Demolition contractors strip buildings with excavators of 12 to 20 t. They pull out beams, pick up rubble and sort it on the spot. For this they need a hydraulic demolition and sorting grapple: two shells that shut against each other, hung from the excavator's arm and able to turn without end. Excavator dealers buy it, weld their own hitch to its top and sell it on. Hitches change with the machine, so the face that carries one must be replaceable.

The grapple works outdoors in dust, mud and rain, is knocked about all day and is greased by hand. Soil must fall out while the load stays in. Edges wear fast and must be changed on site with hand tools. The excavator's own valves limit and hold the pressure in both circuits.

It is a mid-priced product: buyers compare prices, but a breakdown on site costs them more. The maker is a heavy plate and welding shop with its own machine tools. It can pay for welding jigs, but not for casting patterns or forging dies.

| Need | Target or limit |
|---|---|
| Yearly volume | 150 |
| Grip supply | 350 bar, 120 l/min, G3/4 |
| Rotation supply | 200 bar, 25 l/min, G1/2 |
| Ports | ISO 1179-1 |
| Closing force at each edge | 46 kN |
| Time to shut | at most 2 s |
| Opening at the edges | at least 1,750 mm |
| Rotation | endless, at least 5.5 kNm and 8 rpm |
| Payload | 900 kg of rubble |
| Mass, without hitch | at most 1,200 kg |
| Width | at most 950 mm |
| Height, standing open | at most 1,400 mm |
| Pieces that must fall through | up to 40 mm |
| Edge wear at which the shells still shut | 12 mm |
| Clear flat face for the hitch | at least 380 x 500 mm |

# The design

**1. Loads that govern**

The payload is mild: 900 kg caught at one edge, 975 mm from the rotation axis, tips the grapple with 8.6 kNm. Prying is worse. I take the closing force of 46 kN upward at one edge, which gives 46 x 0.975 = 45 kNm. The other hard case is a shell blocked by a beam while the other is still free.

**2. Lay the cylinders down between the shell pins**

An upright cylinder for each shell is the obvious layout. This cylinder is 494 mm between eyes when in. Standing on the pins' level at 630 mm, under 363 mm of ring and head, it gives 1,487 mm, over the height limit. It would also leave the shells free to close unequally.

I lay two cylinders side by side, rising 11.5°. Their base eyes sit on the left main pin, and their rods push an upper pin in the right shell's levers. A link, 576 mm between eyes, pulls the left shell along. One cylinder of equal push would need a 141 mm bore and would fill the middle, where the link runs. Two leave that plane free.

**3. Bore 100, from force and time**

- Push: 7,854 mm² x 35 MPa = 275 kN each, 550 kN together. Closing uses the full bore.
- Open: the rods act on a 124 mm arm, and the left shell turns 1.12 times as fast as the right. 550 x 124 / (630 x 2.12) = 51 kN at each edge.
- Shut: 550 x 150 / (862 x 1.91) = 50 kN.
- A 90 mm bore would give 41 kN and fail.
- Time: 2 x 7,854 mm² x 182 mm = 2.86 l, or 1.4 s at 120 l/min.

The stroke is 187 mm, so the edges meet before the pistons bottom. The barrel's wall is 10 mm, and 7.5 mm under the port blocks: 35 x 50 / 7.5 = 233 MPa in S355.

**4. Pins and link for a blocked shell**

With the left shell blocked near closing, the link carries 550 x 150 / 131 = 630 kN. Its 56 x 50 mm shank sees 225 MPa. The web grips each boss in a 96 mm high saddle, welded right through.

The same case bends the upper pin hardest. At each link bush, 275 kN x 49 mm from the rod and 75 kN x 98 mm from the lever, 64° apart, add up to 18 kNm. In a 60 mm pin that is 18,000,000 / 21,000 mm³ = 860 MPa, and still about 690 MPa just below a 6 mm hardened skin, where 42CrMo4 of this size yields at 650 MPa. The upper pin is therefore 70 mm, which leaves 18,000,000 / 33,700 x 29 / 35 = 443 MPa there; the others are 60 mm. All are 42CrMo4, induction-hardened, and 6 mm deep where they carry the cylinders. At the base eyes the cylinder bushes see 275 kN / (60 x 43 mm) = 107 MPa, too much for bronze in dirt, so all pin bushes are case-hardened steel with grease grooves.

The upper pin's bushes are 80 mm outside, and the link's boss has no room to grow under the ring. It keeps a 14 mm wall: 315 kN / (2 x 14 x 40 mm) = 281 MPa at each bush, where 20MnV6 yields at about 430 MPa. The rod eyes keep 15 mm. Opening pulls each with 192 kN, or 192 kN / (2 x 15 x 50 mm) = 128 MPa in S355.

**5. Turn on a ball ring, with two pinions**

A rotator on a central shaft would put the prying moment into that shaft. A four-point ball ring of 540 mm takes it instead. The most loaded inner-race screw sees 4 x 45 / (16 x 0.41) = 27 kN, against roughly 100 kN of preload in an M16 of class 10.9.

The teeth are inside, away from rubble. Two 250 cm³ motors drive them at 5:1. Ideal torque is 8.0 kNm, and I count on 80 %, or 6.4 kNm. Speed is 25,000 / 500 / 5 = 10 rpm. Each pinion sees 23.5 kN at 200 bar, and the motor's bearings allow 25 kN. A single pinion would see twice that.

The excavator's rotation valve must relieve at 210 bar, which already means 24.7 kN. It also needs make-up valves for when the grapple is forced round. Motor friction then adds to the tooth force, which can pass 25 kN for a moment. The motor's maker must allow that peak, or stronger bearings are needed; their life is to be tested.

**6. Oil through the middle**

A swivel with two galleries stands between the motors. Its foot block sits in a square hole in the frame's flange with 0.5 mm a side, so the flange turns the rotor without loading it sideways. Six hoses lie in the head and four in the frame. Guards shield the inlets. At full flow the 16 mm fittings run at 10 m/s on closing and, on the return side, at 14 m/s on opening; the tall port block's 14 mm way sees 13 and 19 m/s. Pressure loss and heat have to be worked out, and may call for wider ways.

**7. Shells that sift and wear**

Each skin is 12 mm wear plate with 28 slots, 48 mm wide. Side plates, blades and levers are also 450 HB. The bolted edge has two cutting sides and can be turned over. The fixed blade, side plates and wear strips stand back, so worn edges still meet.

**8. A plate for the hitch**

A 35 mm adapter plate is held by twelve M20 screws, their heads sunk below its face. The dealer welds to that plate and never to the head.

**Making**

At 150 a year without patterns or dies, nearly everything structural is cut plate, welded in jigs.

- Head, frame and shell plates: laser, or plasma for the thickest. Pin bores and ring seats are machined after welding, so weld distortion doesn't reach them.
- Wear-plate weldments: preheated.
- Cross tubes and link bosses: weldable hollow bar 20MnV6, not hardened; the program lists it under the nearest grade, 16MnCr5.
- Pins, bushes, pistons, glands and the swivel's housing, rotor and cover: turned. Running faces of pins, bushes and rotor are ground.
- Port blocks: sawn bar, drilled and tapped; those in the head's walls have milled necks.
- Spacers: turned, then faced to the gap that the weldments leave.
- Bought: slewing ring, motors, ball bearing, soft seals, disc springs, screws, fittings and hoses.

**Assembly and service**

1. Fit the port fittings and tees to the welded head, and bolt the ring under it.
2. Lower the swivel and motors in from above; connect their hoses.
3. Bolt the frame to the ring, then the swivel's block from below.
4. Lay the cylinders and link in the frame.
5. Hang the long-lever shell on its main pin, swing it shut and drive the upper pin. There it stands clear of the frame's cheeks, so it can also be drawn in service.
6. Hang the short-lever shell; fit the lower pin and its caps.
7. Fit disc springs, castle nuts and cross pins; connect the remaining hoses.
8. Bolt on edges and adapter plate. Grease, bleed and test at full pressure.

**Check against the brief**

- Volume, 150: cut plate and jigs suit it; the shop's hours for three a week have to be worked out.
- Supplies and ports: met; G3/4 and G1/2 to ISO 1179-1.
- Closing force: 50 kN at the worst end before pin friction. That 46 kN is left isn't shown: friction may take only 8 %. It has to be worked out and tested; if it takes more, the bore must grow.
- Time to shut: met, 1.4 s against 2 s.
- Opening: met, 1,950 mm against 1,750 mm.
- Rotation: endless, 10 rpm against 8 rpm, met. Torque of 6.4 kNm against 5.5 kNm rests on assumed losses; to be tested.
- Payload: 8.6 kNm, a fifth of the prying moment; the ring maker's load limit must be shown to cover both. How well mixed rubble stays in the shells is to be tested.
- Mass: met, 1,084 kg against 1,200 kg, with the adapter plate.
- Width: met, 830 mm against 950 mm, over the wear strips.
- Height: met, 1,258 mm against 1,400 mm.
- Fall-through: met, 48 mm slots for 40 mm pieces.
- Edge wear: met, 14 mm against 12 mm.
- Edge change by hand: met, with a 12 mm key and a 30 mm socket.
- Hand greasing: met, 14 nipples.
- Dirt and rain: how well the seals last is to be tested.
- Hitch face: met, 435 x 572 mm between the screw recesses, against 380 x 500 mm.
- Price: not costed; due before release.

**Trade-offs and what must change**

- There is no brake or load-holding valve. Grip and angle depend on the excavator's valves and on sound hoses. A burst hose would drop the load, so holding it safely is missed: before release each cylinder's closing side needs a pilot-operated check valve on its port block, with a relief valve of its own; their setting and room have to be worked out. The model doesn't have these valves.
- How the cylinders' thrust on the left main pin divides between the short levers and the frame's bosses needs a load test.
- The 281 MPa round the upper pin's bushes in the link is a mean over the wall. How far the boss is bent and pulled out of round when the left shell is blocked near closing has to be worked out, then load-tested; if it yields, room must be made for a thicker wall.
- Fatigue isn't shown. Each grip loads the barrels at their oil holes and port-block welds, and the link at its welds. Their life has to be worked out; where it is short, walls or welds must change.
- The link's upper boss passes only 4 to 5 mm under the ring's screw heads.
- The hose from the swivel to the tall port block has little slack and must be made accurately to length.

design.py (build123d, millimetres) builds the pieces and their assembly, and ends with product, the parts list, where each made piece names the folder of its shop programs. Its other words: bodies: what moves as one, the first standing still; joins: how the copies of a body hold; joints: a tree, each at 0 in the pose drawn; flexible: thin and springy; stops: copies that meet at the end of a range; loops: pins that close a linkage; couples: gears, screws, belts and cables; cables: drawn only; order: each copy with the way it comes from, and how far; show: about six seconds of the product at work; stands: false if it is held, hung or bolted down; mounted: what a wall, door or bench holds; part_of: the larger machine; yearly: how many are made in a year; spec: the ratings, loads, sizes and flows of such a product; drives: what moves each axis; tools: tool points with their payload. Part 1 of 3:

FILE: design.py
"""Rotating demolition and sorting grapple of the 1,000 kg class, drawn fully open and standing on its cutting edges."""

import math

from build123d import *


# ---- Axes and linkage. Places on a shell are (outward, up) from its main pin.
OPENING, WIDTH = 1950, 800
PIN_X, PIN_Z = 310, 630
LEVER_R, LEVER_ANGLE = 168, 144  # upper pin on the long levers; with the shells shut it stands clear of the cheeks, to be drawn
LOWER_PIN = (28, -165)
CYLINDER_Y = 131
GRIP_BAR, GRIP_FLOW, TURN_BAR, TURN_FLOW = 350, 120, 200, 25  # bar and l/min
SEAM, STOCK_SEAM = 0.15, 0.75  # fitting gap at a weld: round a machined piece, and round tube or plate as rolled
LEAD = 1  # lead-in chamfer

# ---- Pins, bushes and seals
PIN_D, PIN_PLAY = 60, 0.15  # a bush closes by 0.05 when it is pressed in
BUSH_D, BUSH_PRESS, BUSH_LONG, BUSH_SHORT = 70, 0.06, 50, 40
UPPER_PIN_D, UPPER_BUSH_D = 70, 80  # a blocked left shell bends this pin hardest
GREASE_GROOVE, GREASE_HOLE = 5, 4
EYE_R = 55
PIN_THREAD, PIN_PITCH, PIN_END, PIN_RUNOUT = 36, 3, 41, 4.6
TAB_R, TONGUE_R, TONGUE_W = 43, 58, 32  # the tongue passes the side plate's nose when a main pin is drawn
MAIN_TAB_T, MAIN_PROUD, UPPER_TAB_T, UPPER_PROUD = 25, 8, 12, 4  # a pin stands proud of its tab for the weld
KEEPER_FROM, KEEPER_TO, KEEPER_W = 43, 88, 68
DISC_D, DISC_T, DISC_FITTED = 80, 3, 3.8  # disc spring, 5.7 high when free
NUT_AF, NUT_HEX, NUT_H, NUT_CROWN, NUT_SLOT = 55, 20, 29, 50, 7  # DIN 979 M36
CROSS_PIN, LOCK_PIN = (6, 50), (12, 100)  # ISO 8752
CAP_D, CAP_TOP_D, CAP_H, CAP_RECESS_D, CAP_FLOOR, CAP_BOLT = 80, 46, 22, 32, 8, (12, 240)
SPACER_D, SPACER_BORE, SPACER_GAP, SPACER_PLAY = 100, 60.4, 4, 0.4  # each spacer is faced to the gap that its weldments leave, 2 to 6 for a ring
SEAL_D, SEAL_SEAT_D, SEAL_SEAT, SEAL_H, SEAL_CORD, SEAL_RECESS, SEAL_LEAD = 104, 80, 9, 10, 6, (95, 4.4), 2
NIPPLE_D, NIPPLE_PITCH, NIPPLE_TAPPED, NIPPLE_SPOT_D, NIPPLE_SINK = 10, 1, 8, 20, 5  # DIN 71412 A M10x1

# ---- Shells
TIP = (OPENING / 2 - PIN_X, -PIN_Z)
TUBE_AT, TUBE_D, TUBE_WALL, TUBE_PROUD = (142, 38), 95, 16, 8
SIDE_T, SIDE_BACK, SIDE_NOSE, SIDE_CHIN, SIDE_THROAT = 20, (260, -264, 400), (152, 31, 95), (182, 34, 123), (225, -365, -276)
SIDE_TOE, SIDE_HOLE_D = (618, -590), 20
SIDE_HOLES = [(235, -48), (336, -41), (377, -59), (436, -138), (470, -172), (550, -229), (580, -267), (557, -370)]
SKIN_T, SKIN_AT, SKIN_R, SKIN_LAP = 12, (285, -255), 370, 5
SLOT_L, SLOT_W, SLOT_FIRST, SLOT_WEB, SLOT_STEP, SLOT_COLUMNS = 146, 48, 37, 51, 100, 7
SLOT_LENGTHS = (SLOT_L, SLOT_L, SLOT_L, 90)  # row by row from the blade
BLADE_T, BLADE_FROM, BLADE_TO, BLADE_BEVEL, BLADE_LIP = 25, 20, 155, 10, 12  # lip, side plates and wear strips stand back, so that the edges still meet when worn by 14
EDGE_T, EDGE_H, EDGE_LAND, EDGE_ANGLE, EDGE_BACK_ANGLE = 25, 130, 5, 30, 45
EDGE_BOLTS, EDGE_BOLT_STEP, EDGE_BOLT_UP, EDGE_BOLT = 5, 175, EDGE_H / 2, (20, 50)  # a worn edge is turned over
EDGE_HEAD_D, EDGE_RECESS, EDGE_CONE_D, EDGE_NUT_AF = 41, (46, 14), 32, 30  # countersinks for ISO 10642, and recessed conical nuts
STRIP_T, STRIP_BEVEL, STRIP = 15, 8, [(620, -590), (648, -606), (660, -606), (660, -520), (606, -388), (541, -404)]
EAR_T, EAR_Y, EAR_RING, EAR_WAIST = 25, 271, 70, 70
LEVER_T, LONG_Y, SHORT_Y, LONG_RING, LONG_WAIST, TAIL = 40, 160, 62, 82, 300, 85
SHORT_SCOOP, SHORT_FLANK, SHORT_NIPPLE_ANGLE = (-24, -88, -35), (158, -105, -70), -10  # the scoop clears the cylinders
JIG_HOLE_D, LONG_JIG_HOLES, SHORT_JIG_HOLES = 8, [(-45, 50), (65, 15)], [(50, -105), (65, 0)]  # hold the levers for welding and boring
TIE_AT, TIE_W, TIE_T = (52, -72), 56, 15

# ---- Link
LINK_BOSS_D, LINK_WEB_T, LINK_WEB_H, LINK_ROOT = 108, 50, 56, 4  # the root is the land between the bevels of a saddle
LINK_END_H, LINK_FLAT, LINK_TAPER, LINK_BLEND = 96, 45, 95, 100  # each end of the web is nearly as high as its boss, and tapers into the shank
LINK_RIB_FROM, LINK_RIB_L, LINK_RIB_T, LINK_RIB_W, LINK_RIB_RAMP = 100, 260, 20, 20, 40
LINK_NIPPLE_ANGLES = (0, 120)  # at the upper eye, and at the lower where the levers shield it

# ---- Frame
FLANGE_W, FLANGE_Z, FLANGE_T, SPIGOT_H = 500, 850, 45, 5
CHEEK_Y, CHEEK_T, CHEEK_TOP, CHEEK_FOOT, CHEEK_TOE = 220, 20, 248, (18, 40), 110
CHEEK_EYE_R = 66  # cheek and doubler close round each boss, behind the shell's ear
WINDOW_W, WINDOW_H = 125, 120
DOUBLER_T, DOUBLER_ARC, DOUBLER_RISE, DOUBLER_TOE = 8, (10, 30, 205), 8, 62
DOUBLER_HOLE_D = 112  # clears the fillet between boss and cheek, which keeps the grease from getting under the doubler; the groove is then welded full
BELLY_Z, BELLY_T, BELLY_W, BELLY_FLAT, BELLY_WING, BELLY_ANGLE, BELLY_R = 517, 20, 490, 200, 100, 18, 300
LEVER_GAP, LEVER_GAP_TO, HEEL_GAP, HEEL_GAP_FROM = 280, -25, 410, 262  # the levers swing through these
BAR_X, BAR_W, BAR_H, BAR_L = -38, 60, 25, 420
BOSS_Y, BOSS_D, BOSS_L, BOSS_STOP_D, BOSS_STOP, BOSS_NIPPLE_ANGLE = 203, 100, 63, 64, 2, 45  # the long levers run between the bosses' inner faces
COLLAR_D, COLLAR_WALL, COLLAR_H = 152, 16, 80
DRAIN_D, DRAIN_R, GEAR_DRAIN_R = 8, 51, 100  # drains inside the collar and in the gear's room round it
KEY_HOLE_D = 26  # turning the frame brings one under each outer ring screw, for the key

# ---- Slewing ring and rotation drive
RING_D, RING_TRACK_D, RING_PILOT_D, RING_LOW, RING_H, RING_DROP = 540, 456, 384, 20, 73, 8
OUTER_BOLTS, OUTER_PCD, OUTER_BOLT = 14, 504, (16, 90)
INNER_BOLTS, INNER_PCD, INNER_BOLT = 16, 410, (16, 70)
RING_SEAL, RING_NIPPLE_ANGLE, RING_PLUG_ANGLE, PILOT_PLAY = 6, -34, -64, 0.1
BALL_D, BALL_Z = 22, 30.5
MODULE, PINION_TEETH, RING_TEETH, SHIFT, BACKLASH, PRESSURE_ANGLE = 6, 12, 60, 0.4, 0.2, 20
PINION_DROP, PINION_FACE, PINION_H, PINION_HUB_D = 28, 46, 56, 56  # the teeth begin right under the motor's bearing nose, and the hub hangs below them
GEAR_GREASE_R = 183  # a nipple in the back edge of the head's base feeds the teeth here
MOTOR_CC, MOTOR_SQUARE, MOTOR_FLANGE_T, MOTOR_D, MOTOR_H = 250, 116, 16, 94, 166
MOTOR_PILOT, MOTOR_PCD, MOTOR_BOLT = (100, 25), 125, (10, 35)  # pilot and holes of ISO 3019-2 flange 100 B4; the pilot is the nose that holds the front bearing
MOTOR_PORT_Y, MOTOR_PORT_W, MOTOR_PORTS = 50, 70, [(22, 90), (-22, 54)]
SHAFT_D, SHAFT_BOLT, KEY = 32, (12, 30), (10, 8, 50, 5, 3.3)  # DIN 6885 A: width, height, length, depth in shaft and hub
RETAINER_D, RETAINER_T, LOCK_WASHER = 45, 8, (13, 19.5, 2)  # DIN 25201 M12

# ---- Head
BASE_W, BASE_T = 544, 20
WALL_X, WALL_T, FRONT_Y, BACK_Y = 255, 15, -222, 235
SCUPPER = (24, 12)  # notches in the walls over the ring's screw holes: they drain the deck and let the tap run out
TOP_Z, TOP_SLOPE, TOP_T, TOP_OPENING = 1178, 4, 25, (410, 380, 30)
ADAPTER, ADAPTER_BOLT = (548, 572, 35, 10), (20, 35)
ADAPTER_RECESS = (33, 21)  # the screw heads lie below the face that takes the excavator's hitch
ADAPTER_ROW_X, ADAPTER_ROW, ADAPTER_STEP = 234, 6, 75
ACCESS_D, ACCESS_Y, ACCESS_DROP = 105, 133, 72
GUARD_AT, GUARD_HALF, GUARD_WING, GUARD_ANGLE, GUARD_R, GUARD_T, GUARD_W = (108, 1019), 120, 98, 68, 35, 10, 95
PORT_TILT, GRIP_PORT_AT, TURN_PORT_AT = 25, (45, 1064), (204, 1072)
GRIP_BLOCK, TURN_BLOCK = (50, 45, 23, 45), (43, 40, 19, 38)  # depth, width, length below and above the wall port
GRIP_NECK, TURN_NECK = (44, 13), (36, 15)  # necks bring the ports through the wall, so that a spanner reaches the fittings

# ---- Hose fittings, ISO 1179 and ISO 8434-6
G34 = dict(name="G3/4", d=26.441, pitch=1.814, drill=24.5, spot=42, stud=16, male=15, hex=9, af=32, bore=16, nut=21, ferrule=30, straight=62, elbow=39, leg=61)
G12 = dict(name="G1/2", d=20.955, pitch=1.814, drill=19, spot=34, stud=14, male=13, hex=8, af=27, bore=11, nut=18, ferrule=25, straight=54, elbow=32, leg=52)
PORT_SINK = 1  # depth of the spot face, where a port's face is not milled all over
TEE_RUN, TEE_BRANCH, TEE_BODY = 50, 34, 16
SUPPLY_HOSE, CROSS_HOSE, MOTOR_HOSE = 24, 20, 15  # outside of compact hoses DN16, DN12 and DN8, whose least bend radii are 100, 90 and 50
CROSS_DIP, TEE_ELBOW_TURN = 25, 15  # the cross hoses' elbows point down, so that each hose hangs in a flat bow; the tees' are turned toward the motors
WALL_ELBOW_TURN, SWIVEL_ELBOW_TURNS = 25, (55, 35)  # the head's supply elbows point up, so that each hose arches round its motor

# ---- Swivel, heights from the top of the head's base
ROTOR_D, ROTOR_PLAY, ROTOR_FOOT, ROTOR_WAY_D, ROTOR_WAY_R = 70, 0.08, -123, 18, 17
HOUSING_D, HOUSING_H, HOUSING_PILOT, HOUSING_FLAT, HOUSING_PCD, HOUSING_BOLT = 140, 128, (90, 6), 66, 114, (12, 160)
GALLERY_Z, GALLERY, SWIVEL_SEAL_Z, SWIVEL_SEAL = (32, 74), (82, 18), (11, 53, 95), (81, 4.2)
BEARING, BEARING_Z, CIRCLIP = (50, 80, 16), 112, (47, 2, 2.15)  # ball bearing 6010; DIN 471 50 x 2
COVER_T, COVER_RECESS = 18, (72, 10)
WEEP_D, WEEP_Z = 4, 107  # lets out what passes the top seal, so that no pressure builds up under the cover
BLOCK_W, BLOCK_H, BLOCK_CORNER, BLOCK_PORT_Z, BLOCK_BOLT_R, BLOCK_BOLT, BLOCK_CORD = 75, 80, 6, 24, 23, (10, 100), (20, 2.5)
BLOCK_GAP = 0.5  # round the block in the flange's milled hole, so that the flange turns the rotor and puts no side load on it

# ---- Cylinders, lengths from the base pin
BORE, BARREL_D, ROD_D, ROD_PLAY, PISTON_D, STROKE = 100, 120, 55, 0.1, 98, 187
EYE_T, EYE_FOOT, EYE_FOOT_W = 50, 60, 90
BARREL_FROM, BARREL_TO, WELD_ROOT, WELD_BEVEL = 74, 405, 1, 6  # the cap's weld goes through the whole wall, with the spigot as its backing
ROD_SUNK, ROD_ROOT_D, ROD_WELD = 2, 6, 16  # the rod's tip stays inside the piston; its other end is pointed, to be welded right through
PISTON_FROM, PISTON_L, PISTON_NOSE, NOSE_D = 94, 60, 20, 85
PISTON_SEAL, PISTON_GUIDE = (80, 22.4), (94, 6.35)  # groove and guide-ring seats of a compact seal 100 x 80 x 22.4
ROD_THREAD, ROD_THREAD_L, ROD_SEAT_D, FINE_PITCH, RELIEF = 36, 28, 38, 2, 5
GLAND_THREAD, GLAND_THREAD_L, GLAND_NOSE, GLAND_LIP = 105, 24, 16, 10
GUIDE, ROD_SEAL = (60, 40), (65, 7, 8)
WIPER, WIPER_MOUTH_D, WIPER_H = (63, 5), 60.5, 7  # groove and opening for the lip, as ISO 6195 type A
CORD, CORD_GROOVE, BACK_UP_T = 3, (2.4, 4), 1.4  # a groove is wider by each back-up ring in it
SPANNER_D, SPANNER_DEEP, PISTON_SPANNER_R, GLAND_SPANNER_R = 8, 8, 30, 45
PISTON_SCREW, GLAND_SCREW = (6, 12), (6, 6)
PORT_S, PORT_WAY_D, PORT_FLAT, PORT_BLOCK, PORT_LOW, PORT_HIGH, LOW_BLOCK_H, TALL_BLOCK_H = (109, 349), 14, 57.5, 50, 24, 70, 46, 95

CLEARANCE = {10: 11, 12: 13.5, 16: 17.5, 20: 22}  # ISO 273
BOTTOM = (Align.CENTER, Align.CENTER, Align.MIN)
TOP = (Align.CENTER, Align.CENTER, Align.MAX)


def polar(r, angle, at=(0, 0)):
    return (at[0] + r * math.cos(math.radians(angle)), at[1] + r * math.sin(math.radians(angle)))


def heading(a, b):
    return math.degrees(math.atan2(b[1] - a[1], b[0] - a[0]))


def tan(angle):
    return math.tan(math.radians(angle))


# ---- Sizes that follow from the others
UPPER_PIN = polar(LEVER_R, LEVER_ANGLE)
BASE_XZ, UPPER_XZ, LOWER_XZ = (-PIN_X, PIN_Z), (PIN_X + UPPER_PIN[0], PIN_Z + UPPER_PIN[1]), (-PIN_X - LOWER_PIN[0], PIN_Z + LOWER_PIN[1])
CYLINDER_L, CYLINDER_ANGLE = math.dist(BASE_XZ, UPPER_XZ), heading(BASE_XZ, UPPER_XZ)
LINK_L, LINK_ANGLE = math.dist(LOWER_XZ, UPPER_XZ), heading(LOWER_XZ, UPPER_XZ)
SWING = heading((0, 0), TIP) + math.degrees(math.acos(-PIN_X / math.hypot(*TIP)))  # until the edges meet in the middle
TRAVEL = math.dist((-2 * PIN_X, 0), polar(LEVER_R, LEVER_ANGLE - SWING)) - CYLINDER_L
TUBE_WAY, UPPER_WAY = heading((0, 0), TUBE_AT), heading(UPPER_PIN, (TUBE_AT[0], 0))  # the pins' tongues point along their ear or lever
SKIN_W = WIDTH - 2 * SIDE_T
SKIN_SWEEP = heading(SKIN_AT, TUBE_AT) - math.degrees(math.acos((SKIN_R - SKIN_T - TUBE_D / 2) / math.dist(SKIN_AT, TUBE_AT)))
TUBE_HOLE_AT = polar(SEAM - STOCK_SEAM, SKIN_SWEEP, TUBE_AT)  # the tube is tacked against the skin's side of its holes
SKIN_FOOT = SKIN_AT[1] - TIP[1] - BLADE_TO  # the straight between blade and curve
SKIN_TOP = math.dist(polar(SKIN_R - SKIN_T, SKIN_SWEEP, SKIN_AT), polar(TUBE_D / 2, SKIN_SWEEP, TUBE_AT)) + SKIN_LAP
SKIN_MID_R = SKIN_R - SKIN_T / 2
SLOT_PLACES = [(k - (SLOT_COLUMNS - 1) / 2) * SLOT_STEP for k in range(SLOT_COLUMNS)]
SLOT_ROWS = [(SLOT_FIRST + k * (SLOT_L + SLOT_WEB) + length / 2, length) for k, length in enumerate(SLOT_LENGTHS)]  # middle and length
EDGE_BOLT_PLACES = [(k - (EDGE_BOLTS - 1) / 2) * EDGE_BOLT_STEP for k in range(EDGE_BOLTS)]
EAR_OUT, LONG_OUT, SHORT_OUT = EAR_Y + EAR_T, LONG_Y + LEVER_T, SHORT_Y + LEVER_T
MAIN_HEAD_Y, UPPER_HEAD_Y = EAR_OUT + MAIN_TAB_T + MAIN_PROUD, LONG_OUT + UPPER_TAB_T + UPPER_PROUD
MAIN_SHANK = MAIN_HEAD_Y + EAR_OUT - 3  # the shoulder stays inside the ear, so that the nut presses the disc spring
MAIN_PIN_L, UPPER_PIN_L, LOWER_PIN_L = MAIN_SHANK + PIN_END, UPPER_HEAD_Y + LONG_OUT, 2 * SHORT_OUT + 1
CROSS_PIN_AT = MAIN_HEAD_Y + EAR_OUT + DISC_FITTED + NUT_H - CROSS_PIN[0] / 2
LOCK_PIN_AT = [UPPER_HEAD_Y - s * (LONG_Y + LEVER_T / 2) for s in (1, -1)]
UPPER_BOSS_L, LOWER_BOSS_L = 2 * (CYLINDER_Y - EYE_T / 2 - SPACER_GAP), 2 * SHORT_Y - 2
SLEEVE_GAP = BOSS_Y - CYLINDER_Y - EYE_T / 2
SEAL_Z = EAR_Y - SPACER_GAP + SPACER_PLAY - SEAL_H - BOSS_Y  # on its boss
TUBE_HOLE_D, GREASE_WAY_D = TUBE_D + 2 * STOCK_SEAM, NIPPLE_D - NIPPLE_PITCH
RING_Z = FLANGE_Z + FLANGE_T
BASE_Z = RING_Z + RING_LOW + RING_H
DECK_Z = BASE_Z + BASE_T
INNER_RING_H = RING_LOW + RING_H - RING_DROP
MOTOR_X = MODULE * (RING_TEETH - PINION_TEETH) / 2
PINION_D = MODULE * (PINION_TEETH + 2 + 2 * SHIFT)
OUTER_HOLES = [polar(OUTER_PCD / 2, 360 * k / OUTER_BOLTS) for k in range(OUTER_BOLTS)]
INNER_HOLES = [polar(INNER_PCD / 2, 360 * (k + 0.5) / INNER_BOLTS) for k in range(INNER_BOLTS)]  # the link swings between two of the heads
ADAPTER_HOLES = [(s * ADAPTER_ROW_X, (k - (ADAPTER_ROW - 1) / 2) * ADAPTER_STEP) for s in (-1, 1) for k in range(ADAPTER_ROW)]
MOTOR_HOLES = [polar(MOTOR_PCD / 2, 45 + 90 * k) for k in range(4)]
HOUSING_HOLES = [polar(HOUSING_PCD / 2, 45 + 90 * k) for k in range(4)]
DRAIN_HOLES = [polar(r, 90 * k) for r in (DRAIN_R, GEAR_DRAIN_R) for k in range(4)]
KEY_HOLES = [polar(OUTER_PCD / 2, a) for a in (135, 225)]
ROTOR_WAYS = [polar(ROTOR_WAY_R, a) for a in (-45, 135)]
BLOCK_HOLES = [polar(BLOCK_BOLT_R, a) for a in (45, 225)]
BLOCK_SEAT_W, BLOCK_SEAT_CORNER = BLOCK_W + 2 * BLOCK_GAP, BLOCK_CORNER + BLOCK_GAP
ROTOR_TOP = BEARING_Z + BEARING[2] + 7
PISTON_TO, ROD_FROM = PISTON_FROM + PISTON_L, PISTON_FROM + ROD_SUNK
GLAND_FROM = PISTON_TO + STROKE
GLAND_L = BARREL_TO + GLAND_LIP - GLAND_FROM
BARREL_L, ROD_L = BARREL_TO - BARREL_FROM, CYLINDER_L - EYE_FOOT - ROD_FROM
PISTON_SEAL_Z = (PISTON_L + PISTON_NOSE - PISTON_SEAL[1]) / 2
PISTON_CORD_Z, PISTON_SCREW_Z = PISTON_L - 11, PISTON_NOSE / 2
PISTON_THREAD_L = ROD_SUNK + ROD_THREAD_L + 3
GLAND_CORD_Z, ROD_SEAL_Z, WIPER_Z = GLAND_NOSE + 5, GUIDE[1] + 6, GLAND_L - WIPER[1] - 3
PISTON_GROOVE = (PISTON_CORD_Z - CORD_GROOVE[1] / 2 - BACK_UP_T, CORD_GROOVE[1] + 2 * BACK_UP_T)  # start and width, with a back-up ring on each side
GLAND_GROOVE = (GLAND_CORD_Z - CORD_GROOVE[1] / 2, CORD_GROOVE[1] + BACK_UP_T)  # with one on the outer side
GLAND_SCREW_S = BARREL_TO - 10


# ---- Sketches that several pieces use
def outline(*corners):
    """A face of straights and arcs, counter-clockwise: (x, y) is a corner, (x, y, r) a circle that it passes round, with r < 0 a hollow."""
    circles = [(*c, 0)[:3] for c in corners]
    runs = []
    for a, b in zip(circles, circles[1:] + circles[:1]):
        way = heading(a, b) - math.degrees(math.asin((b[2] - a[2]) / math.dist(a[:2], b[:2])))
        runs.append((polar(a[2], way - 90, a), polar(b[2], way - 90, b), polar(1, way)))
    with BuildSketch() as sketch:
        with BuildLine():
            for (start, end, way), (following, _, _) in zip(runs, runs[1:] + runs[:1]):
                if math.dist(start, end) > 0.001:
                    Line(start, end)
                if math.dist(end, following) > 0.001:
                    TangentArc(end, following, tangent=way)
        make_face()
    return sketch.sketch


def half_section(*points):
    """The (diameter, height) outline of a round piece, to be revolved about Z."""
    with BuildSketch(Plane.XZ) as sketch:
        with BuildLine():
            Polyline(*[(d / 2, z) for d, z in points], close=True)
        make_face()
    return sketch.sketch


def ring_section(bore, d, height, z=0):
    return half_section((bore, z), (d, z), (d, z + height), (bore, z + height))


def bore_section(d, length):
    """A through bore with a lead-in at both ends."""
    return half_section((0, 0), (d + 2 * LEAD, 0), (d, LEAD), (d, length - LEAD), (d + 2 * LEAD, length), (0, length))


def tap_depths(d, pitch, depth):
    """How deep a blind thread for a screw that enters by depth is tapped and drilled."""
    return math.ceil(depth + 1.5 * pitch), math.ceil(depth + 1.5 * pitch) + math.ceil(2 * pitch)


def blind_hole(*steps, point=140):
    """A drilled hole down from z = 0, (diameter, depth) step by step, that ends in the drill's point."""
    points, z = [(0, 0)], 0
    for d, depth in steps:
        points += [(d, -z), (d, -depth)]
        z = depth
    with BuildPart() as hole:
        revolve(half_section(*points, (0, -z - steps[-1][0] / 2 / tan(point / 2))), Axis.Z)
    return hole.part


def port_depths(size):
    """Tapped and drilled, from the sealing face: the full thread is as long as the stud, and the tap's lead runs on beyond it."""
    return size["stud"] + 5, size["stud"] + 8


def port(size, *ways, sink=PORT_SINK):
    """An ISO 1179-1 port down from z = 0 with its spot face, and (diameter, depth) of the oil way behind it."""
    tapped, drilled = port_depths(size)
    with BuildPart() as hole:
        add(blind_hole((size["d"], sink + tapped), (size["drill"], sink + drilled)))
        if sink:
            Cylinder(size["spot"] / 2, sink, align=TOP)
        for way in ways:
            add(blind_hole(way))
    return hole.part


def grease_way(depth):
    """A nipple's thread and the way behind it, down from z = 0."""
    return blind_hole((NIPPLE_D, NIPPLE_TAPPED), (GREASE_WAY_D, depth), point=118)


def grease_hole(depth):
    """A sunk seat for a grease nipple, down from z = 0 into a bore."""
    with BuildPart() as hole:
        Cylinder(NIPPLE_SPOT_D / 2, NIPPLE_SINK, align=TOP)
        Cylinder(NIPPLE_D / 2, depth + 4, align=TOP)
    return hole.part


def facing(at, way, x=None):
    """The place at a point whose Z points that way."""
    return Plane(origin=at, x_dir=x, z_dir=way).location


def on_rim(at, r, angle, z):
    """The place on a plate's round edge whose Z points outward."""
    return facing((*polar(r, angle, at), z), (*polar(1, angle), 0))


def on_skin(along, out):
    """A place beside the skin's top straight, from the middle of the cross tube."""
    return polar(along, SKIN_SWEEP - 90, polar(out, SKIN_SWEEP, TUBE_AT))


def round_tube(ring):
    """The corners with which an ear or lever passes round the cross tube and fills its notch in the skin."""
    return [(*TUBE_AT, ring), on_skin(TAIL, TUBE_D / 2 - 10), on_skin(TAIL, TUBE_D / 2 + SKIN_T + 3), (*TUBE_AT, ring)]


def waist(eye, ring, r, side):
    """The hollow of radius r between a pin's eye and the ring round the tube, above (1) or below (-1)."""
    a, b, c = EYE_R + r + 1, ring + r + 1, math.dist(eye, TUBE_AT)
    return (*polar(a, heading(eye, TUBE_AT) + side * math.degrees(math.acos((a * a + c * c - b * b) / (2 * a * c))), eye), -r)


def bent_section(half, wing, angle, radius, thickness):
    """A strip whose underside lies on y = 0, with both ends bent up; half and wing are measured to the outside corner."""
    start = half - (radius + thickness) * tan(angle / 2)
    end = polar(wing, angle, (half, 0))
    right = [(start, radius + thickness, radius + thickness), end, polar(thickness, angle + 90, end), (start, radius + thickness, -radius)]
    return outline(*right, *[(-c[0], *c[1:]) for c in reversed(right)])


def gear_outline(teeth, inner_r, outer_r, thinner):
    """Involute teeth between two radii, the first on +X."""
    base_r = MODULE * teeth / 2 * math.cos(math.radians(PRESSURE_ANGLE))
    involute = lambda a: math.tan(a) - a
    at_base = (MODULE * (math.pi / 2 + 2 * SHIFT * tan(PRESSURE_ANGLE)) - thinner) / (MODULE * teeth) + involute(math.radians(PRESSURE_ANGLE))
    half = lambda r: math.degrees(at_base - involute(math.acos(min(base_r / r, 1))))
    foot = max(base_r, inner_r)
    radii = [foot + (outer_r - foot) * (k / 5) ** 1.5 for k in range(6)]
    with BuildSketch() as sketch:
        with BuildLine():
            for k in range(teeth):
                middle = 360 * k / teeth
                for side in (-1, 1):
                    Spline(*[polar(r, middle + side * half(r)) for r in radii])
                    if inner_r < base_r:
                        Line(polar(inner_r, middle + side * half(base_r)), polar(base_r, middle + side * half(base_r)))
                CenterArc((0, 0), outer_r, middle - half(outer_r), 2 * half(outer_r))
                CenterArc((0, 0), inner_r, middle + half(foot), 360 / teeth - 2 * half(foot))
        make_face()
    return sketch.sketch


# ---- Shells: X points outward, Y up and Z along the main pin
def make_side_plate():
    back = SIDE_BACK[0] + SIDE_BACK[2]
    with BuildPart() as plate:
        extrude(outline(SIDE_BACK, SIDE_NOSE, SIDE_CHIN, SIDE_THROAT, SIDE_TOE, (TIP[0] - BLADE_T + BLADE_LIP, TIP[1] + BLADE_FROM), (back, TIP[1] + BLADE_FROM)), SIDE_T)
        with Locations(TUBE_HOLE_AT):
            Hole(TUBE_HOLE_D / 2)
        with Locations(*SIDE_HOLES):
            Hole(SIDE_HOLE_D / 2)
    return plate.part


def rolled_slot(length):
    """A slot as it is after rolling, about +X from the middle of the curve: its walls point at the axis."""
    straight, whole = (length - SLOT_W) / 2 / SKIN_MID_R, length / 2 / SKIN_MID_R
    with BuildPart() as slot:
        for reach in (SKIN_R - 2 * SKIN_T, SKIN_R + SKIN_T):
            with BuildSketch(Plane.YZ.offset(reach)):
                half = reach * math.tan(straight)
                Rectangle(2 * half, SLOT_W)
                with Locations((-half, 0), (half, 0)):
                    Ellipse(reach * math.tan(whole) - half, SLOT_W / 2)
        loft(ruled=True)
    return slot.part


def skin_notches(lever_y):
    """Middle and width of the notches that take the ears and levers."""
    return [(s * (y + t / 2), t + 2 * STOCK_SEAM) for y, t in ((EAR_Y, EAR_T), (lever_y, LEVER_T)) for s in (1, -1)]


def skin(lever_y):
    foot, back = TIP[1] + BLADE_TO, SKIN_AT[0] + SKIN_R
    with BuildPart() as plate:
        extrude(outline((back - SKIN_T, foot), (back, foot), (*SKIN_AT, SKIN_R), on_skin(-SKIN_LAP, TUBE_D / 2 + SKIN_T), on_skin(-SKIN_LAP, TUBE_D / 2), (*SKIN_AT, SKIN_T - SKIN_R)), SKIN_W / 2, both=True)
        with BuildSketch(Plane.YZ.offset(back)):
            with Locations(*[(foot + SLOT_ROWS[0][0], z) for z in SLOT_PLACES]):
                SlotOverall(SLOT_L, SLOT_W)
        extrude(amount=-SKIN_T, mode=Mode.SUBTRACT)
        for run, length in SLOT_ROWS[1:]:
            slot = rolled_slot(length)
            with Locations(*[Pos(*SKIN_AT, z) * Rot(0, 0, math.degrees((run - SKIN_FOOT) / SKIN_MID_R)) for z in SLOT_PLACES]):
                add(slot, mode=Mode.SUBTRACT)
        for z, width in skin_notches(lever_y):
            with Locations(Pos(*on_skin(0, TUBE_D / 2), z) * Rot(0, 0, SKIN_SWEEP - 90)):
                Box(2 * (TAIL + SEAM), 4 * SKIN_T, width, mode=Mode.SUBTRACT)
    return plate.part


def make_long_lever_skin():
    return skin(LONG_Y)


def make_short_lever_skin():
    return skin(SHORT_Y)


def make_cross_tube():
    with BuildPart() as tube:
        with BuildSketch():
            Circle(TUBE_D / 2)
            Circle(TUBE_D / 2 - TUBE_WALL, mode=Mode.SUBTRACT)
        extrude(amount=WIDTH / 2 + TUBE_PROUD, both=True)
    return tube.part


def make_hinge_ear():
    with BuildPart() as ear:
        extrude(outline((0, 0, EYE_R), waist((0, 0), EAR_RING, EAR_WAIST, -1), *round_tube(EAR_RING), waist((0, 0), EAR_RING, EAR_WAIST, 1)), EAR_T)
        with Locations(TUBE_HOLE_AT):
            Hole(TUBE_HOLE_D / 2)
        revolve(bore_section(PIN_D, EAR_T), Axis.Z, mode=Mode.SUBTRACT)
    return ear.part


def lever_bore(d):
    with BuildPart() as bore:
        revolve(bore_section(d, LEVER_T), Axis.Z)
    return bore.part


def make_long_lever():
    with BuildPart() as lever:
        extrude(outline((*UPPER_PIN, EYE_R), (0, 0, EYE_R), *round_tube(LONG_RING), waist(UPPER_PIN, LONG_RING, LONG_WAIST, 1)), LEVER_T)
        with Locations(TUBE_HOLE_AT):
            Hole(TUBE_HOLE_D / 2)
        with Locations(*LONG_JIG_HOLES):
            Hole(JIG_HOLE_D / 2)
        add(lever_bore(PIN_D), mode=Mode.SUBTRACT)
        with Locations(UPPER_PIN):
            add(lever_bore(UPPER_PIN_D), mode=Mode.SUBTRACT)
        with Locations(facing((*UPPER_PIN, LEVER_T / 2), (*polar(1, UPPER_WAY + 90), 0))):
            Cylinder(LOCK_PIN[0] / 2, 3 * EYE_R, mode=Mode.SUBTRACT)  # for the locking pin
    return lever.part


SHORT_NIPPLE = on_rim(LOWER_PIN, EYE_R, SHORT_NIPPLE_ANGLE, LEVER_T / 2)


def make_short_lever():
    with BuildPart() as lever:
        extrude(outline((0, 0, EYE_R), SHORT_SCOOP, (*LOWER_PIN, EYE_R), SHORT_FLANK, *round_tube(EAR_RING), waist((0, 0), EAR_RING, EAR_WAIST, 1)), LEVER_T)
        with Locations(TUBE_HOLE_AT):
            Hole(TUBE_HOLE_D / 2)
        with Locations(*SHORT_JIG_HOLES):
            Hole(JIG_HOLE_D / 2)
        add(lever_bore(PIN_D), mode=Mode.SUBTRACT)
        with Locations(LOWER_PIN):
            add(lever_bore(BUSH_D), mode=Mode.SUBTRACT)
        with Locations(SHORT_NIPPLE):
            add(grease_way(EYE_R - BUSH_D / 2 + 2), mode=Mode.SUBTRACT)
    return lever.part


def make_lever_tie():
    with BuildPart() as tie:
        Box(TIE_W, 2 * SHORT_Y, TIE_T, align=BOTTOM)
    return tie.part


# The blade and the cutting edge lie along X with their joint on z = 0; Y runs up from the tip and Z outward.
BLADE_SECTION = [(BLADE_FROM, 0), (BLADE_FROM, BLADE_LIP - BLADE_T), (BLADE_FROM + BLADE_LIP, -BLADE_T), (BLADE_TO, -BLADE_T), (BLADE_TO, -BLADE_BEVEL), (BLADE_TO - BLADE_BEVEL, 0)]
EDGE_BEVEL, EDGE_BACK_BEVEL = [(EDGE_T - EDGE_LAND) / tan(angle) for angle in (EDGE_ANGLE, EDGE_BACK_ANGLE)]
EDGE_SECTION = [(0, 0), (EDGE_H, 0), (EDGE_H, EDGE_LAND), (EDGE_H - EDGE_BACK_BEVEL, EDGE_T), (EDGE_BEVEL, EDGE_T), (0, EDGE_LAND)]


def make_fixed_blade():
    with BuildPart() as blade:
        with BuildSketch(Plane.YZ):
            Polygon(*BLADE_SECTION, align=None)
        extrude(amount=SKIN_W / 2, both=True)
        with Locations(*[Pos(x, EDGE_BOLT_UP, -BLADE_T) * Rot(180, 0, 0) for x in EDGE_BOLT_PLACES]):
            CounterSinkHole(CLEARANCE[EDGE_BOLT[0]] / 2, EDGE_HEAD_D / 2, counter_sink_angle=90)
    return blade.part


def make_cutting_edge():
    with BuildPart() as edge:
        with BuildSketch(Plane.YZ):
            Polygon(*EDGE_SECTION, align=None)
        extrude(amount=WIDTH / 2, both=True)
        with Locations(*[(x, EDGE_BOLT_UP, EDGE_T - EDGE_RECESS[1]) for x in EDGE_BOLT_PLACES]):
            CounterSinkHole(CLEARANCE[EDGE_BOLT[0]] / 2, EDGE_CONE_D / 2, counter_sink_angle=90)
            Cylinder(EDGE_RECESS[0] / 2, EDGE_RECESS[1], align=BOTTOM, mode=Mode.SUBTRACT)
    return edge.part


def make_wear_strip():
    with BuildPart() as strip:
        extrude(outline(*STRIP), STRIP_T)
        for a, b in (STRIP[-3:-1], STRIP[-2:]):  # the two upper edges are bevelled, so that debris slides off
            with Locations(Pos(*a, STRIP_T) * Rot(0, 0, heading(a, b)) * Rot(45, 0, 0)):
                Box(4 * math.dist(a, b), STRIP_BEVEL * math.sqrt(2), STRIP_BEVEL * math.sqrt(2), mode=Mode.SUBTRACT)
    return strip.part


def make_mirrored_wear_strip():
    with BuildPart() as strip:
        add(make_wear_strip())
        mirror(about=Plane.YZ, mode=Mode.REPLACE)
    return strip.part


def keeper(thickness):
    """The U that holds a pin's tongue; the pin's axis is at the origin."""
    with BuildPart() as part:
        with BuildSketch() as sketch:
            with Locations(((KEEPER_FROM + KEEPER_TO) / 2, 0)):
                Rectangle(KEEPER_TO - KEEPER_FROM, KEEPER_W)
            fillet(sketch.vertices().group_by(Axis.X)[-1], TONGUE_W / 2)
            RectangleRounded(2 * TONGUE_R + 2, TONGUE_W + 1, 3, mode=Mode.SUBTRACT)
        extrude(amount=thickness)
    return part.part


def make_keeper():
    return keeper(MAIN_TAB_T)


def make_upper_keeper():
    return keeper(UPPER_TAB_T)


# ---- Pins and what sits on them, along Z
def make_main_pin():
    d = PIN_D - PIN_PLAY
    with BuildPart() as pin:
        revolve(half_section((0, 0), (d - 4, 0), (d, 2), (d, MAIN_SHANK - 2), (d - 4, MAIN_SHANK), (PIN_THREAD, MAIN_SHANK), (PIN_THREAD, MAIN_PIN_L - 2), (PIN_THREAD - 4, MAIN_PIN_L), (0, MAIN_PIN_L)), Axis.Z)
        with Locations(facing((0, 0, CROSS_PIN_AT), (0, 1, 0))):
            Cylinder(CROSS_PIN[0] / 2, PIN_D, mode=Mode.SUBTRACT)
    return pin.part


def make_upper_pin():
    with BuildPart() as pin:
        Cylinder((UPPER_PIN_D - PIN_PLAY) / 2, UPPER_PIN_L, align=BOTTOM)
        chamfer(pin.edges().filter_by(GeomType.CIRCLE), 2)
        with Locations(*[facing((0, 0, z), (0, 1, 0)) for z in LOCK_PIN_AT]):
            Cylinder(LOCK_PIN[0] / 2, 2 * PIN_D, mode=Mode.SUBTRACT)
    return pin.part


def make_lower_pin():
    with BuildPart() as pin:
        Cylinder((PIN_D - PIN_PLAY) / 2, LOWER_PIN_L, align=BOTTOM)
        chamfer(pin.edges().filter_by(GeomType.CIRCLE), 2)
        Hole(CLEARANCE[CAP_BOLT[0]] / 2)
    return pin.part


def pin_tab(thickness, pin_d=PIN_D):
    with BuildPart() as tab:
        with BuildSketch() as sketch:
            Circle(TAB_R)
            Rectangle(TONGUE_R, TONGUE_W, align=(Align.MIN, Align.CENTER))
            fillet(sketch.vertices().filter_by_position(Axis.X, TAB_R / 2, TONGUE_R), 3)
            Circle((pin_d - PIN_PLAY) / 2 + SEAM, mode=Mode.SUBTRACT)
        extrude(amount=thickness)
    return tab.part


def make_pin_tab():
    return pin_tab(MAIN_TAB_T)


def make_upper_pin_tab():
    return pin_tab(UPPER_TAB_T, UPPER_PIN_D)


def make_end_cap():
    hole = CLEARANCE[CAP_BOLT[0]]
    with BuildPart() as cap:
        revolve(half_section((hole, 0), (CAP_D, 0), (CAP_D, 6), (CAP_TOP_D, CAP_H), (CAP_RECESS_D, CAP_H), (CAP_RECESS_D, CAP_FLOOR), (hole, CAP_FLOOR)), Axis.Z)
    return cap.part


def bush(length, pin_d=PIN_D, d=BUSH_D):
    """Grease comes round the outer groove and through the cross hole to the inner one."""
    z = (length - GREASE_GROOVE) / 2
    with BuildPart() as part:
        Cylinder((d + BUSH_PRESS) / 2, length, align=BOTTOM)
        chamfer(part.edges().filter_by(GeomType.CIRCLE), LEAD)
        revolve(bore_section(pin_d, length), Axis.Z, mode=Mode.SUBTRACT)
        revolve(ring_section(d - 2, d + 2, GREASE_GROOVE, z), Axis.Z, mode=Mode.SUBTRACT)
        revolve(ring_section(0, pin_d + 2, GREASE_GROOVE, z), Axis.Z, mode=Mode.SUBTRACT)
        with Locations(facing((0, 0, length / 2), (1, 0, 0))):
            Cylinder(GREASE_HOLE / 2, d, align=BOTTOM, mode=Mode.SUBTRACT)
    return part.part


def make_short_bush():
    return bush(BUSH_SHORT)


def make_long_bush():
    return bush(BUSH_LONG)


def make_upper_short_bush():
    return bush(BUSH_SHORT, UPPER_PIN_D, UPPER_BUSH_D)


def make_upper_long_bush():
    return bush(BUSH_LONG, UPPER_PIN_D, UPPER_BUSH_D)


def spacer(gap, bore=SPACER_BORE):
    with BuildPart() as ring:
        revolve(ring_section(bore, SPACER_D, gap - SPACER_PLAY), Axis.Z)
        chamfer(ring.edges().filter_by(GeomType.CIRCLE).group_by(Axis.Z)[-1], LEAD)
    return ring.part


def make_spacer_ring():
    return spacer(SPACER_GAP)


def make_upper_spacer_ring():
    return spacer(SPACER_GAP, SPACER_BORE + UPPER_PIN_D - PIN_D)


def make_spacer_sleeve():
    return spacer(SLEEVE_GAP)


def make_metal_seal():
    """Slides on the end of a frame boss; the O-ring in its recess presses it against the spacer ring at the ear, and the boss's shoulder limits the shell's float."""
    bore, (recess_d, recess) = SEAL_SEAT_D + 0.4, SEAL_RECESS
    with BuildPart() as ring:
        revolve(half_section((recess_d, 0), (SEAL_D, 0), (SEAL_D, SEAL_H - SEAL_LEAD), (SEAL_D - 2 * SEAL_LEAD, SEAL_H), (bore, SEAL_H), (bore, recess), (recess_d, recess)), Axis.Z)
    return ring.part


# ---- Link: X runs from the lower pin to the upper
LINK_EYES = [(LINK_L, 0), (0, 0)]
LINK_SEAT_D, LINK_BEVEL = LINK_BOSS_D + 2 * SEAM, (LINK_WEB_T - LINK_ROOT) / 2


def link_web_outline(seat_d):
    """The shank widens toward each end, and ends in a saddle for the boss."""
    end = [(0, LINK_END_H / 2), (LINK_FLAT, LINK_END_H / 2), (LINK_TAPER, LINK_WEB_H / 2)]
    side = end + [(LINK_L - x, y) for x, y in reversed(end)]
    with BuildSketch() as sketch:
        Polygon(*[(x, -y) for x, y in side], *reversed(side), align=None)
        fillet(sketch.vertices().filter_by_position(Axis.Y, -LINK_WEB_H / 2 - 1, LINK_WEB_H / 2 + 1), LINK_BLEND)
        with Locations(*LINK_EYES):
            Circle(seat_d / 2, mode=Mode.SUBTRACT)
    return sketch.sketch


def make_link_web():
    """One plate carries the pull from boss to boss: each saddle is bevelled from both faces, to be welded right through."""
    mouth = LINK_SEAT_D + 2 * LINK_BEVEL
    with BuildPart() as web:
        extrude(link_web_outline(LINK_SEAT_D), LINK_WEB_T, dir=(0, 0, 1))
        bevels = half_section((0, 0), (mouth, 0), (LINK_SEAT_D, LINK_BEVEL), (LINK_SEAT_D, LINK_BEVEL + LINK_ROOT), (mouth, LINK_WEB_T), (0, LINK_WEB_T))
        for at in LINK_EYES:
            revolve(Pos(*at) * Rot(0, 0, 90) * bevels, Axis((*at, 0), (0, 0, 1)), mode=Mode.SUBTRACT)
    return web.part


def make_link_rib():
    with BuildPart() as rib:
        extrude(outline((0, 0), (LINK_RIB_L, 0), (LINK_RIB_L, LINK_RIB_W / 2), (LINK_RIB_L / 2, LINK_RIB_W), (LINK_RIB_RAMP, LINK_RIB_W), (0, LINK_RIB_W / 2)), LINK_RIB_T)
    return rib.part


def link_nipple(length):
    return on_rim((0, 0), LINK_BOSS_D / 2, 0, length / 2)


def link_boss(length, bush_d=BUSH_D):
    with BuildPart() as boss:
        Cylinder(LINK_BOSS_D / 2, length, align=BOTTOM)
        chamfer(boss.edges().filter_by(GeomType.CIRCLE), LEAD)
        revolve(bore_section(bush_d, length), Axis.Z, mode=Mode.SUBTRACT)
        with Locations(link_nipple(length)):
            add(grease_way((LINK_BOSS_D - bush_d) / 2 + 3), mode=Mode.SUBTRACT)
    return boss.part


def make_upper_link_boss():
    return link_boss(UPPER_BOSS_L, UPPER_BUSH_D)


def make_lower_link_boss():
    return link_boss(LOWER_BOSS_L)


# ---- Frame. Cheek and doubler are drawn at the height of the main pins.
def cheek_side(toe):
    """The right half of a cheek's edge: along the belly plate as far as the toe, into the eye and up to the flange."""
    floor = BELLY_Z + BELLY_T - PIN_Z
    start = BELLY_FLAT - (BELLY_R + BELLY_T) * tan(BELLY_ANGLE / 2)
    end = polar(BELLY_T, BELLY_ANGLE + 90, polar(toe, BELLY_ANGLE, (BELLY_FLAT, floor - BELLY_T)))
    return [(start, floor + BELLY_R, BELLY_R), end, (PIN_X, 0), (PIN_X + CHEEK_FOOT[0], CHEEK_FOOT[1]), (CHEEK_TOP, FLANGE_Z - PIN_Z)]


CHEEK_NIPPLES = [on_rim((s * PIN_X, 0), CHEEK_EYE_R, 90 - s * (90 - BOSS_NIPPLE_ANGLE), CHEEK_T / 2) for s in (1, -1)]
BOSS_SEAT_D = BOSS_D + 2 * SEAM


def make_cheek():
    side = cheek_side(CHEEK_TOE)
    with BuildPart() as cheek:
        with BuildSketch():
            add(outline(*side, *[(-c[0], *c[1:]) for c in reversed(side)]))
            with Locations((-PIN_X, 0), (PIN_X, 0)):
                Circle(CHEEK_EYE_R)
                Circle(BOSS_SEAT_D / 2, mode=Mode.SUBTRACT)
            with Locations((0, FLANGE_Z - PIN_Z - WINDOW_H)):
                SlotOverall(4 * WINDOW_H, WINDOW_W, rotation=90, align=(Align.MIN, Align.CENTER), mode=Mode.SUBTRACT)
        extrude(amount=CHEEK_T)
        with Locations(*CHEEK_NIPPLES):
            add(grease_way(CHEEK_EYE_R - BUSH_D / 2), mode=Mode.SUBTRACT)
    return cheek.part


def make_doubler():
    _, toe, *flank = cheek_side(DOUBLER_TOE)
    floor = BELLY_Z + BELLY_T + DOUBLER_RISE - PIN_Z
    with BuildPart() as doubler:
        with BuildSketch():
            add(outline((0, floor), (BELLY_FLAT, floor), toe, *flank, (0, FLANGE_Z - PIN_Z)))
            with Locations((PIN_X + DOUBLER_ARC[0], DOUBLER_ARC[1])):
                Circle(DOUBLER_ARC[2], mode=Mode.INTERSECT)
            with Locations((PIN_X, 0)):
                Circle(CHEEK_EYE_R)
                Circle(DOUBLER_HOLE_D / 2, mode=Mode.SUBTRACT)
        extrude(amount=DOUBLER_T)
    return doubler.part


def make_belly_plate():
    with BuildPart() as belly:
        extrude(Plane.XZ * bent_section(BELLY_FLAT, BELLY_WING, BELLY_ANGLE, BELLY_R, BELLY_T), BELLY_W / 2, both=True)
        with BuildSketch():
            with Locations((LEVER_GAP_TO, 0)):
                RectangleRounded(BELLY_W, LEVER_GAP, BELLY_T, align=(Align.MAX, Align.CENTER))
        extrude(amount=BELLY_WING, mode=Mode.SUBTRACT)
        with BuildSketch(Plane(Pos(BELLY_FLAT, 0, 0) * Rot(0, -BELLY_ANGLE, 0))):
            with Locations((HEEL_GAP_FROM - BELLY_FLAT, 0)):
                RectangleRounded(BELLY_WING, HEEL_GAP, BELLY_T, align=(Align.MIN, Align.CENTER))
        extrude(amount=BELLY_T, mode=Mode.SUBTRACT)
    return belly.part


def make_belly_bar():
    with BuildPart() as bar:
        Box(BAR_W, BAR_L, BAR_H, align=TOP)
    return bar.part


def make_frame_boss():
    d, step = BOSS_D, BOSS_L - SEAL_SEAT
    with BuildPart() as boss:
        revolve(half_section((BOSS_STOP_D + 2 * LEAD, 0), (d - 2 * LEAD, 0), (d, LEAD), (d, step), (SEAL_SEAT_D, step), (SEAL_SEAT_D, BOSS_L - LEAD), (SEAL_SEAT_D - 2 * LEAD, BOSS_L), (BUSH_D + 2 * LEAD, BOSS_L),
                             (BUSH_D, BOSS_L - LEAD), (BUSH_D, BOSS_STOP), (BOSS_STOP_D, BOSS_STOP), (BOSS_STOP_D, LEAD)), Axis.Z)
        with Locations(facing((0, 0, BOSS_STOP + BUSH_LONG / 2), (1, 0, 0))):
            Cylinder(GREASE_WAY_D / 2, d, align=BOTTOM, mode=Mode.SUBTRACT)  # in line with the nipple in the cheek's eye
    return boss.part


def make_frame_flange():
    d = RING_PILOT_D - PILOT_PLAY
    with BuildPart() as flange:
        Box(FLANGE_W, FLANGE_W, FLANGE_T, align=BOTTOM)
        revolve(half_section((0, FLANGE_T), (d, FLANGE_T), (d, FLANGE_T + SPIGOT_H - LEAD), (d - 2 * LEAD, FLANGE_T + SPIGOT_H), (0, FLANGE_T + SPIGOT_H)), Axis.Z)
        with BuildSketch():
            RectangleRounded(BLOCK_SEAT_W, BLOCK_SEAT_W, BLOCK_SEAT_CORNER)  # takes the swivel block round with it
        extrude(amount=FLANGE_T + SPIGOT_H, mode=Mode.SUBTRACT)
        with Locations(*INNER_HOLES):
            Hole(CLEARANCE[INNER_BOLT[0]] / 2)
        with Locations(*DRAIN_HOLES):
            Hole(DRAIN_D / 2)
        with Locations(*KEY_HOLES):
            Hole(KEY_HOLE_D / 2)
    return flange.part


def make_collar():
    with BuildPart() as collar:
        revolve(ring_section(COLLAR_D - 2 * COLLAR_WALL, COLLAR_D, COLLAR_H), Axis.Z)
        chamfer(collar.edges().filter_by(GeomType.CIRCLE).group_by(Axis.Z)[-1], LEAD)
    return collar.part


# ---- Head. The side walls are drawn with X along the product's y and Y up from the deck.
def wall_height(y):
    return TOP_Z - DECK_Z + y * tan(TOP_SLOPE)


GEAR_NIPPLE, GEAR_WAY_L = facing((0, BASE_W / 2, BASE_T / 2), (0, 1, 0)), BASE_W / 2 - GEAR_GREASE_R + 3


def make_head_base():
    d = RING_TRACK_D - PILOT_PLAY
    with BuildPart() as base:
        Box(BASE_W, BASE_W, BASE_T, align=BOTTOM)
        revolve(half_section((0, 0), (d, 0), (d, LEAD - SPIGOT_H), (d - 2 * LEAD, -SPIGOT_H), (0, -SPIGOT_H)), Axis.Z)
        for x, pilot, holes, bolt in ((0, HOUSING_PILOT, HOUSING_HOLES, HOUSING_BOLT), (MOTOR_X, MOTOR_PILOT, MOTOR_HOLES, MOTOR_BOLT), (-MOTOR_X, MOTOR_PILOT, MOTOR_HOLES, MOTOR_BOLT)):
            with Locations((x, 0, BASE_T)):
                CounterSinkHole(pilot[0] / 2, pilot[0] / 2 + LEAD, counter_sink_angle=90)
                with Locations(*holes):
                    Hole(bolt[0] / 2)
        with Locations(*OUTER_HOLES):
            Hole(OUTER_BOLT[0] / 2)
        with Locations(GEAR_NIPPLE):
            add(grease_way(GEAR_WAY_L), mode=Mode.SUBTRACT)
        with Locations(facing((0, GEAR_GREASE_R, -SPIGOT_H), (0, 0, -1))):
            add(blind_hole((GREASE_HOLE, SPIGOT_H + BASE_T / 2), point=118), mode=Mode.SUBTRACT)
    return base.part


def scuppers(*places):
    with BuildPart() as notches:
        with BuildSketch():
            with Locations(*[(x, 0) for x in places]):
                RectangleRounded(SCUPPER[0], 2 * SCUPPER[1], 4)
        extrude(amount=WALL_T)
    return notches.part

def make_side_wall():
    half = BASE_W / 2
    with BuildPart() as wall:
        extrude(outline((-half, 0), (half, 0), (half, wall_height(half)), (-half, wall_height(-half))), WALL_T)
        with Locations(*[(y, wall_height(y) - ACCESS_DROP) for y in (-ACCESS_Y, ACCESS_Y)]):
            Hole(ACCESS_D / 2)
        for (y, z), (d, _) in ((GRIP_PORT_AT, GRIP_NECK), (TURN_PORT_AT, TURN_NECK)):
            with Locations((y, z - DECK_Z)):
                Hole(d / 2 + SEAM)
        add(scuppers(0), mode=Mode.SUBTRACT)
    return wall.part


def end_wall(y):
    with BuildPart() as wall:
        Box(2 * WALL_X, wall_height(y), WALL_T, align=(Align.CENTER, Align.MIN, Align.MIN))
    return wall.part


def make_front_wall():
    return end_wall(FRONT_Y)


def make_back_wall():
    with BuildPart() as wall:
        add(end_wall(BACK_Y))
        add(scuppers(*[x for x, y in OUTER_HOLES if y > BACK_Y]), mode=Mode.SUBTRACT)
    return wall.part


def make_top_plate():
    with BuildPart() as plate:
        with BuildSketch():
            Rectangle(2 * (WALL_X + WALL_T), BASE_W)
            RectangleRounded(*TOP_OPENING, mode=Mode.SUBTRACT)
        extrude(amount=TOP_T)
        with Locations(*ADAPTER_HOLES):
            Hole(ADAPTER_BOLT[0] / 2)
    return plate.part


def make_adapter_plate():
    with BuildPart() as plate:
        with BuildSketch():
            RectangleRounded(ADAPTER[0], ADAPTER[1], ADAPTER[3])
        extrude(amount=ADAPTER[2])
        with Locations(*[(*at, ADAPTER[2]) for at in ADAPTER_HOLES]):
            CounterBoreHole(CLEARANCE[ADAPTER_BOLT[0]] / 2, ADAPTER_RECESS[0] / 2, ADAPTER_RECESS[1])
    return plate.part


def make_port_guard():
    with BuildPart() as guard:
        extrude(Plane.XZ * bent_section(GUARD_HALF, GUARD_WING, GUARD_ANGLE, GUARD_R, GUARD_T), GUARD_W / 2, both=True)
    return guard.part


def head_block(sizes, neck, size):
    """Lies with x = 0 on the wall; the excavator's hose comes in along Z and the oil leaves through the neck."""
    depth, width, below, above = sizes
    with BuildPart() as block:
        with Locations((0, 0, -below)):
            Box(depth, width, below + above, align=(Align.MIN, Align.CENTER, Align.MIN))
        with Locations((depth / 2, 0, above)):
            add(port(size, (size["bore"], above)), mode=Mode.SUBTRACT)
        with Locations(facing((-neck[1], 0, 0), (-1, 0, 0))):
            Cylinder(neck[0] / 2, neck[1], align=TOP)
            add(port(size, (size["bore"] - 1, neck[1] + depth / 2), sink=0), mode=Mode.SUBTRACT)
    return block.part


def make_grip_port_block():
    return head_block(GRIP_BLOCK, GRIP_NECK, G34)


def make_turn_port_block():
    return head_block(TURN_BLOCK, TURN_NECK, G12)


def make_pinion():
    root = PINION_D / 2 - 2.25 * MODULE
    with BuildPart() as pinion:
        with BuildSketch() as teeth:
            add(gear_outline(PINION_TEETH, root, PINION_D / 2, BACKLASH))
            fillet(teeth.vertices().filter_by(lambda v: math.hypot(v.X, v.Y) < root + 0.01), 0.38 * MODULE)
        extrude(amount=PINION_FACE, dir=(0, 0, 1))
        Cylinder(PINION_HUB_D / 2, PINION_H, align=BOTTOM)
        revolve(bore_section(SHAFT_D, PINION_H), Axis.Z, mode=Mode.SUBTRACT)
        Box(SHAFT_D / 2 + KEY[4], KEY[0], PINION_H, align=(Align.MIN, Align.CENTER, Align.MIN), mode=Mode.SUBTRACT)
    return pinion.part


def make_pinion_retainer():
    with BuildPart() as retainer:
        Cylinder(RETAINER_D / 2, RETAINER_T, align=BOTTOM)
        chamfer(retainer.edges().group_by(Axis.Z)[-1], LEAD)
        Hole(CLEARANCE[SHAFT_BOLT[0]] / 2)
    return retainer.part


# ---- Swivel: z = 0 is the deck of the head
def make_swivel_housing():
    pilot, drop = HOUSING_PILOT[0] - PILOT_PLAY, HOUSING_PILOT[1]
    with BuildPart() as housing:
        revolve(half_section((ROTOR_D + 2 * LEAD, -drop), (pilot - 2 * LEAD, -drop), (pilot, LEAD - drop), (pilot, 0), (HOUSING_D, 0), (HOUSING_D, HOUSING_H), (BEARING[1] + 2 * LEAD, HOUSING_H), (BEARING[1], HOUSING_H - LEAD),
                             (BEARING[1], BEARING_Z), (ROTOR_D + 2 * LEAD, BEARING_Z), (ROTOR_D, BEARING_Z - LEAD), (ROTOR_D, LEAD - drop)), Axis.Z)
        for (d, width), heights in ((GALLERY, GALLERY_Z), (SWIVEL_SEAL, SWIVEL_SEAL_Z)):
            for z in heights:
                revolve(ring_section(0, d, width, z - width / 2), Axis.Z, mode=Mode.SUBTRACT)
        with Locations((0, -HOUSING_FLAT, 0)):
            Box(HOUSING_D, HOUSING_D, HOUSING_H, align=(Align.CENTER, Align.MAX, Align.MIN), mode=Mode.SUBTRACT)
        with Locations(*[facing((0, -HOUSING_FLAT, z), (0, -1, 0)) for z in GALLERY_Z]):
            add(port(G34, (G34["bore"], HOUSING_FLAT - ROTOR_D / 2 - 2), sink=0), mode=Mode.SUBTRACT)
        with Locations(facing((0, 0, WEEP_Z), (0, -1, 0))):
            Cylinder(WEEP_D / 2, HOUSING_FLAT, align=BOTTOM, mode=Mode.SUBTRACT)  # weep hole
        with Locations(*HOUSING_HOLES):
            Hole(CLEARANCE[HOUSING_BOLT[0]] / 2)
    return housing.part


BLOCK_BOLT_DEPTHS = tap_depths(BLOCK_BOLT[0], 1.5, BLOCK_BOLT[1] - BLOCK_H)
JOURNAL_D, SHOULDER_D = BEARING[0] + 0.01, 58


def make_swivel_rotor():
    d, groove = ROTOR_D - ROTOR_PLAY, BEARING_Z + BEARING[2]
    with BuildPart() as rotor:
        revolve(half_section((0, ROTOR_FOOT), (d - 2 * LEAD, ROTOR_FOOT), (d, ROTOR_FOOT + LEAD), (d, BEARING_Z - 6), (d - 3, BEARING_Z - 2), (SHOULDER_D, BEARING_Z - 2), (SHOULDER_D, BEARING_Z), (JOURNAL_D, BEARING_Z),
                             (JOURNAL_D, ROTOR_TOP - LEAD), (JOURNAL_D - 2 * LEAD, ROTOR_TOP), (0, ROTOR_TOP)), Axis.Z)
        revolve(ring_section(CIRCLIP[0], ROTOR_D, CIRCLIP[2], groove), Axis.Z, mode=Mode.SUBTRACT)
        for at, z in zip(ROTOR_WAYS, GALLERY_Z):  # each oil way runs up to its gallery
            with Locations(facing((*at, ROTOR_FOOT), (0, 0, -1))):
                add(blind_hole((ROTOR_WAY_D, z + 8 - ROTOR_FOOT), point=118), mode=Mode.SUBTRACT)
            with Locations(facing((*at, z), (*at, 0))):
                Cylinder(G34["bore"] / 2, ROTOR_D, align=BOTTOM, mode=Mode.SUBTRACT)
        with Locations(*[facing((*at, ROTOR_FOOT), (0, 0, -1)) for at in BLOCK_HOLES]):
            add(blind_hole((BLOCK_BOLT[0], BLOCK_BOLT_DEPTHS[0]), (BLOCK_BOLT[0] - 1.5, BLOCK_BOLT_DEPTHS[1]), point=118), mode=Mode.SUBTRACT)
    return rotor.part
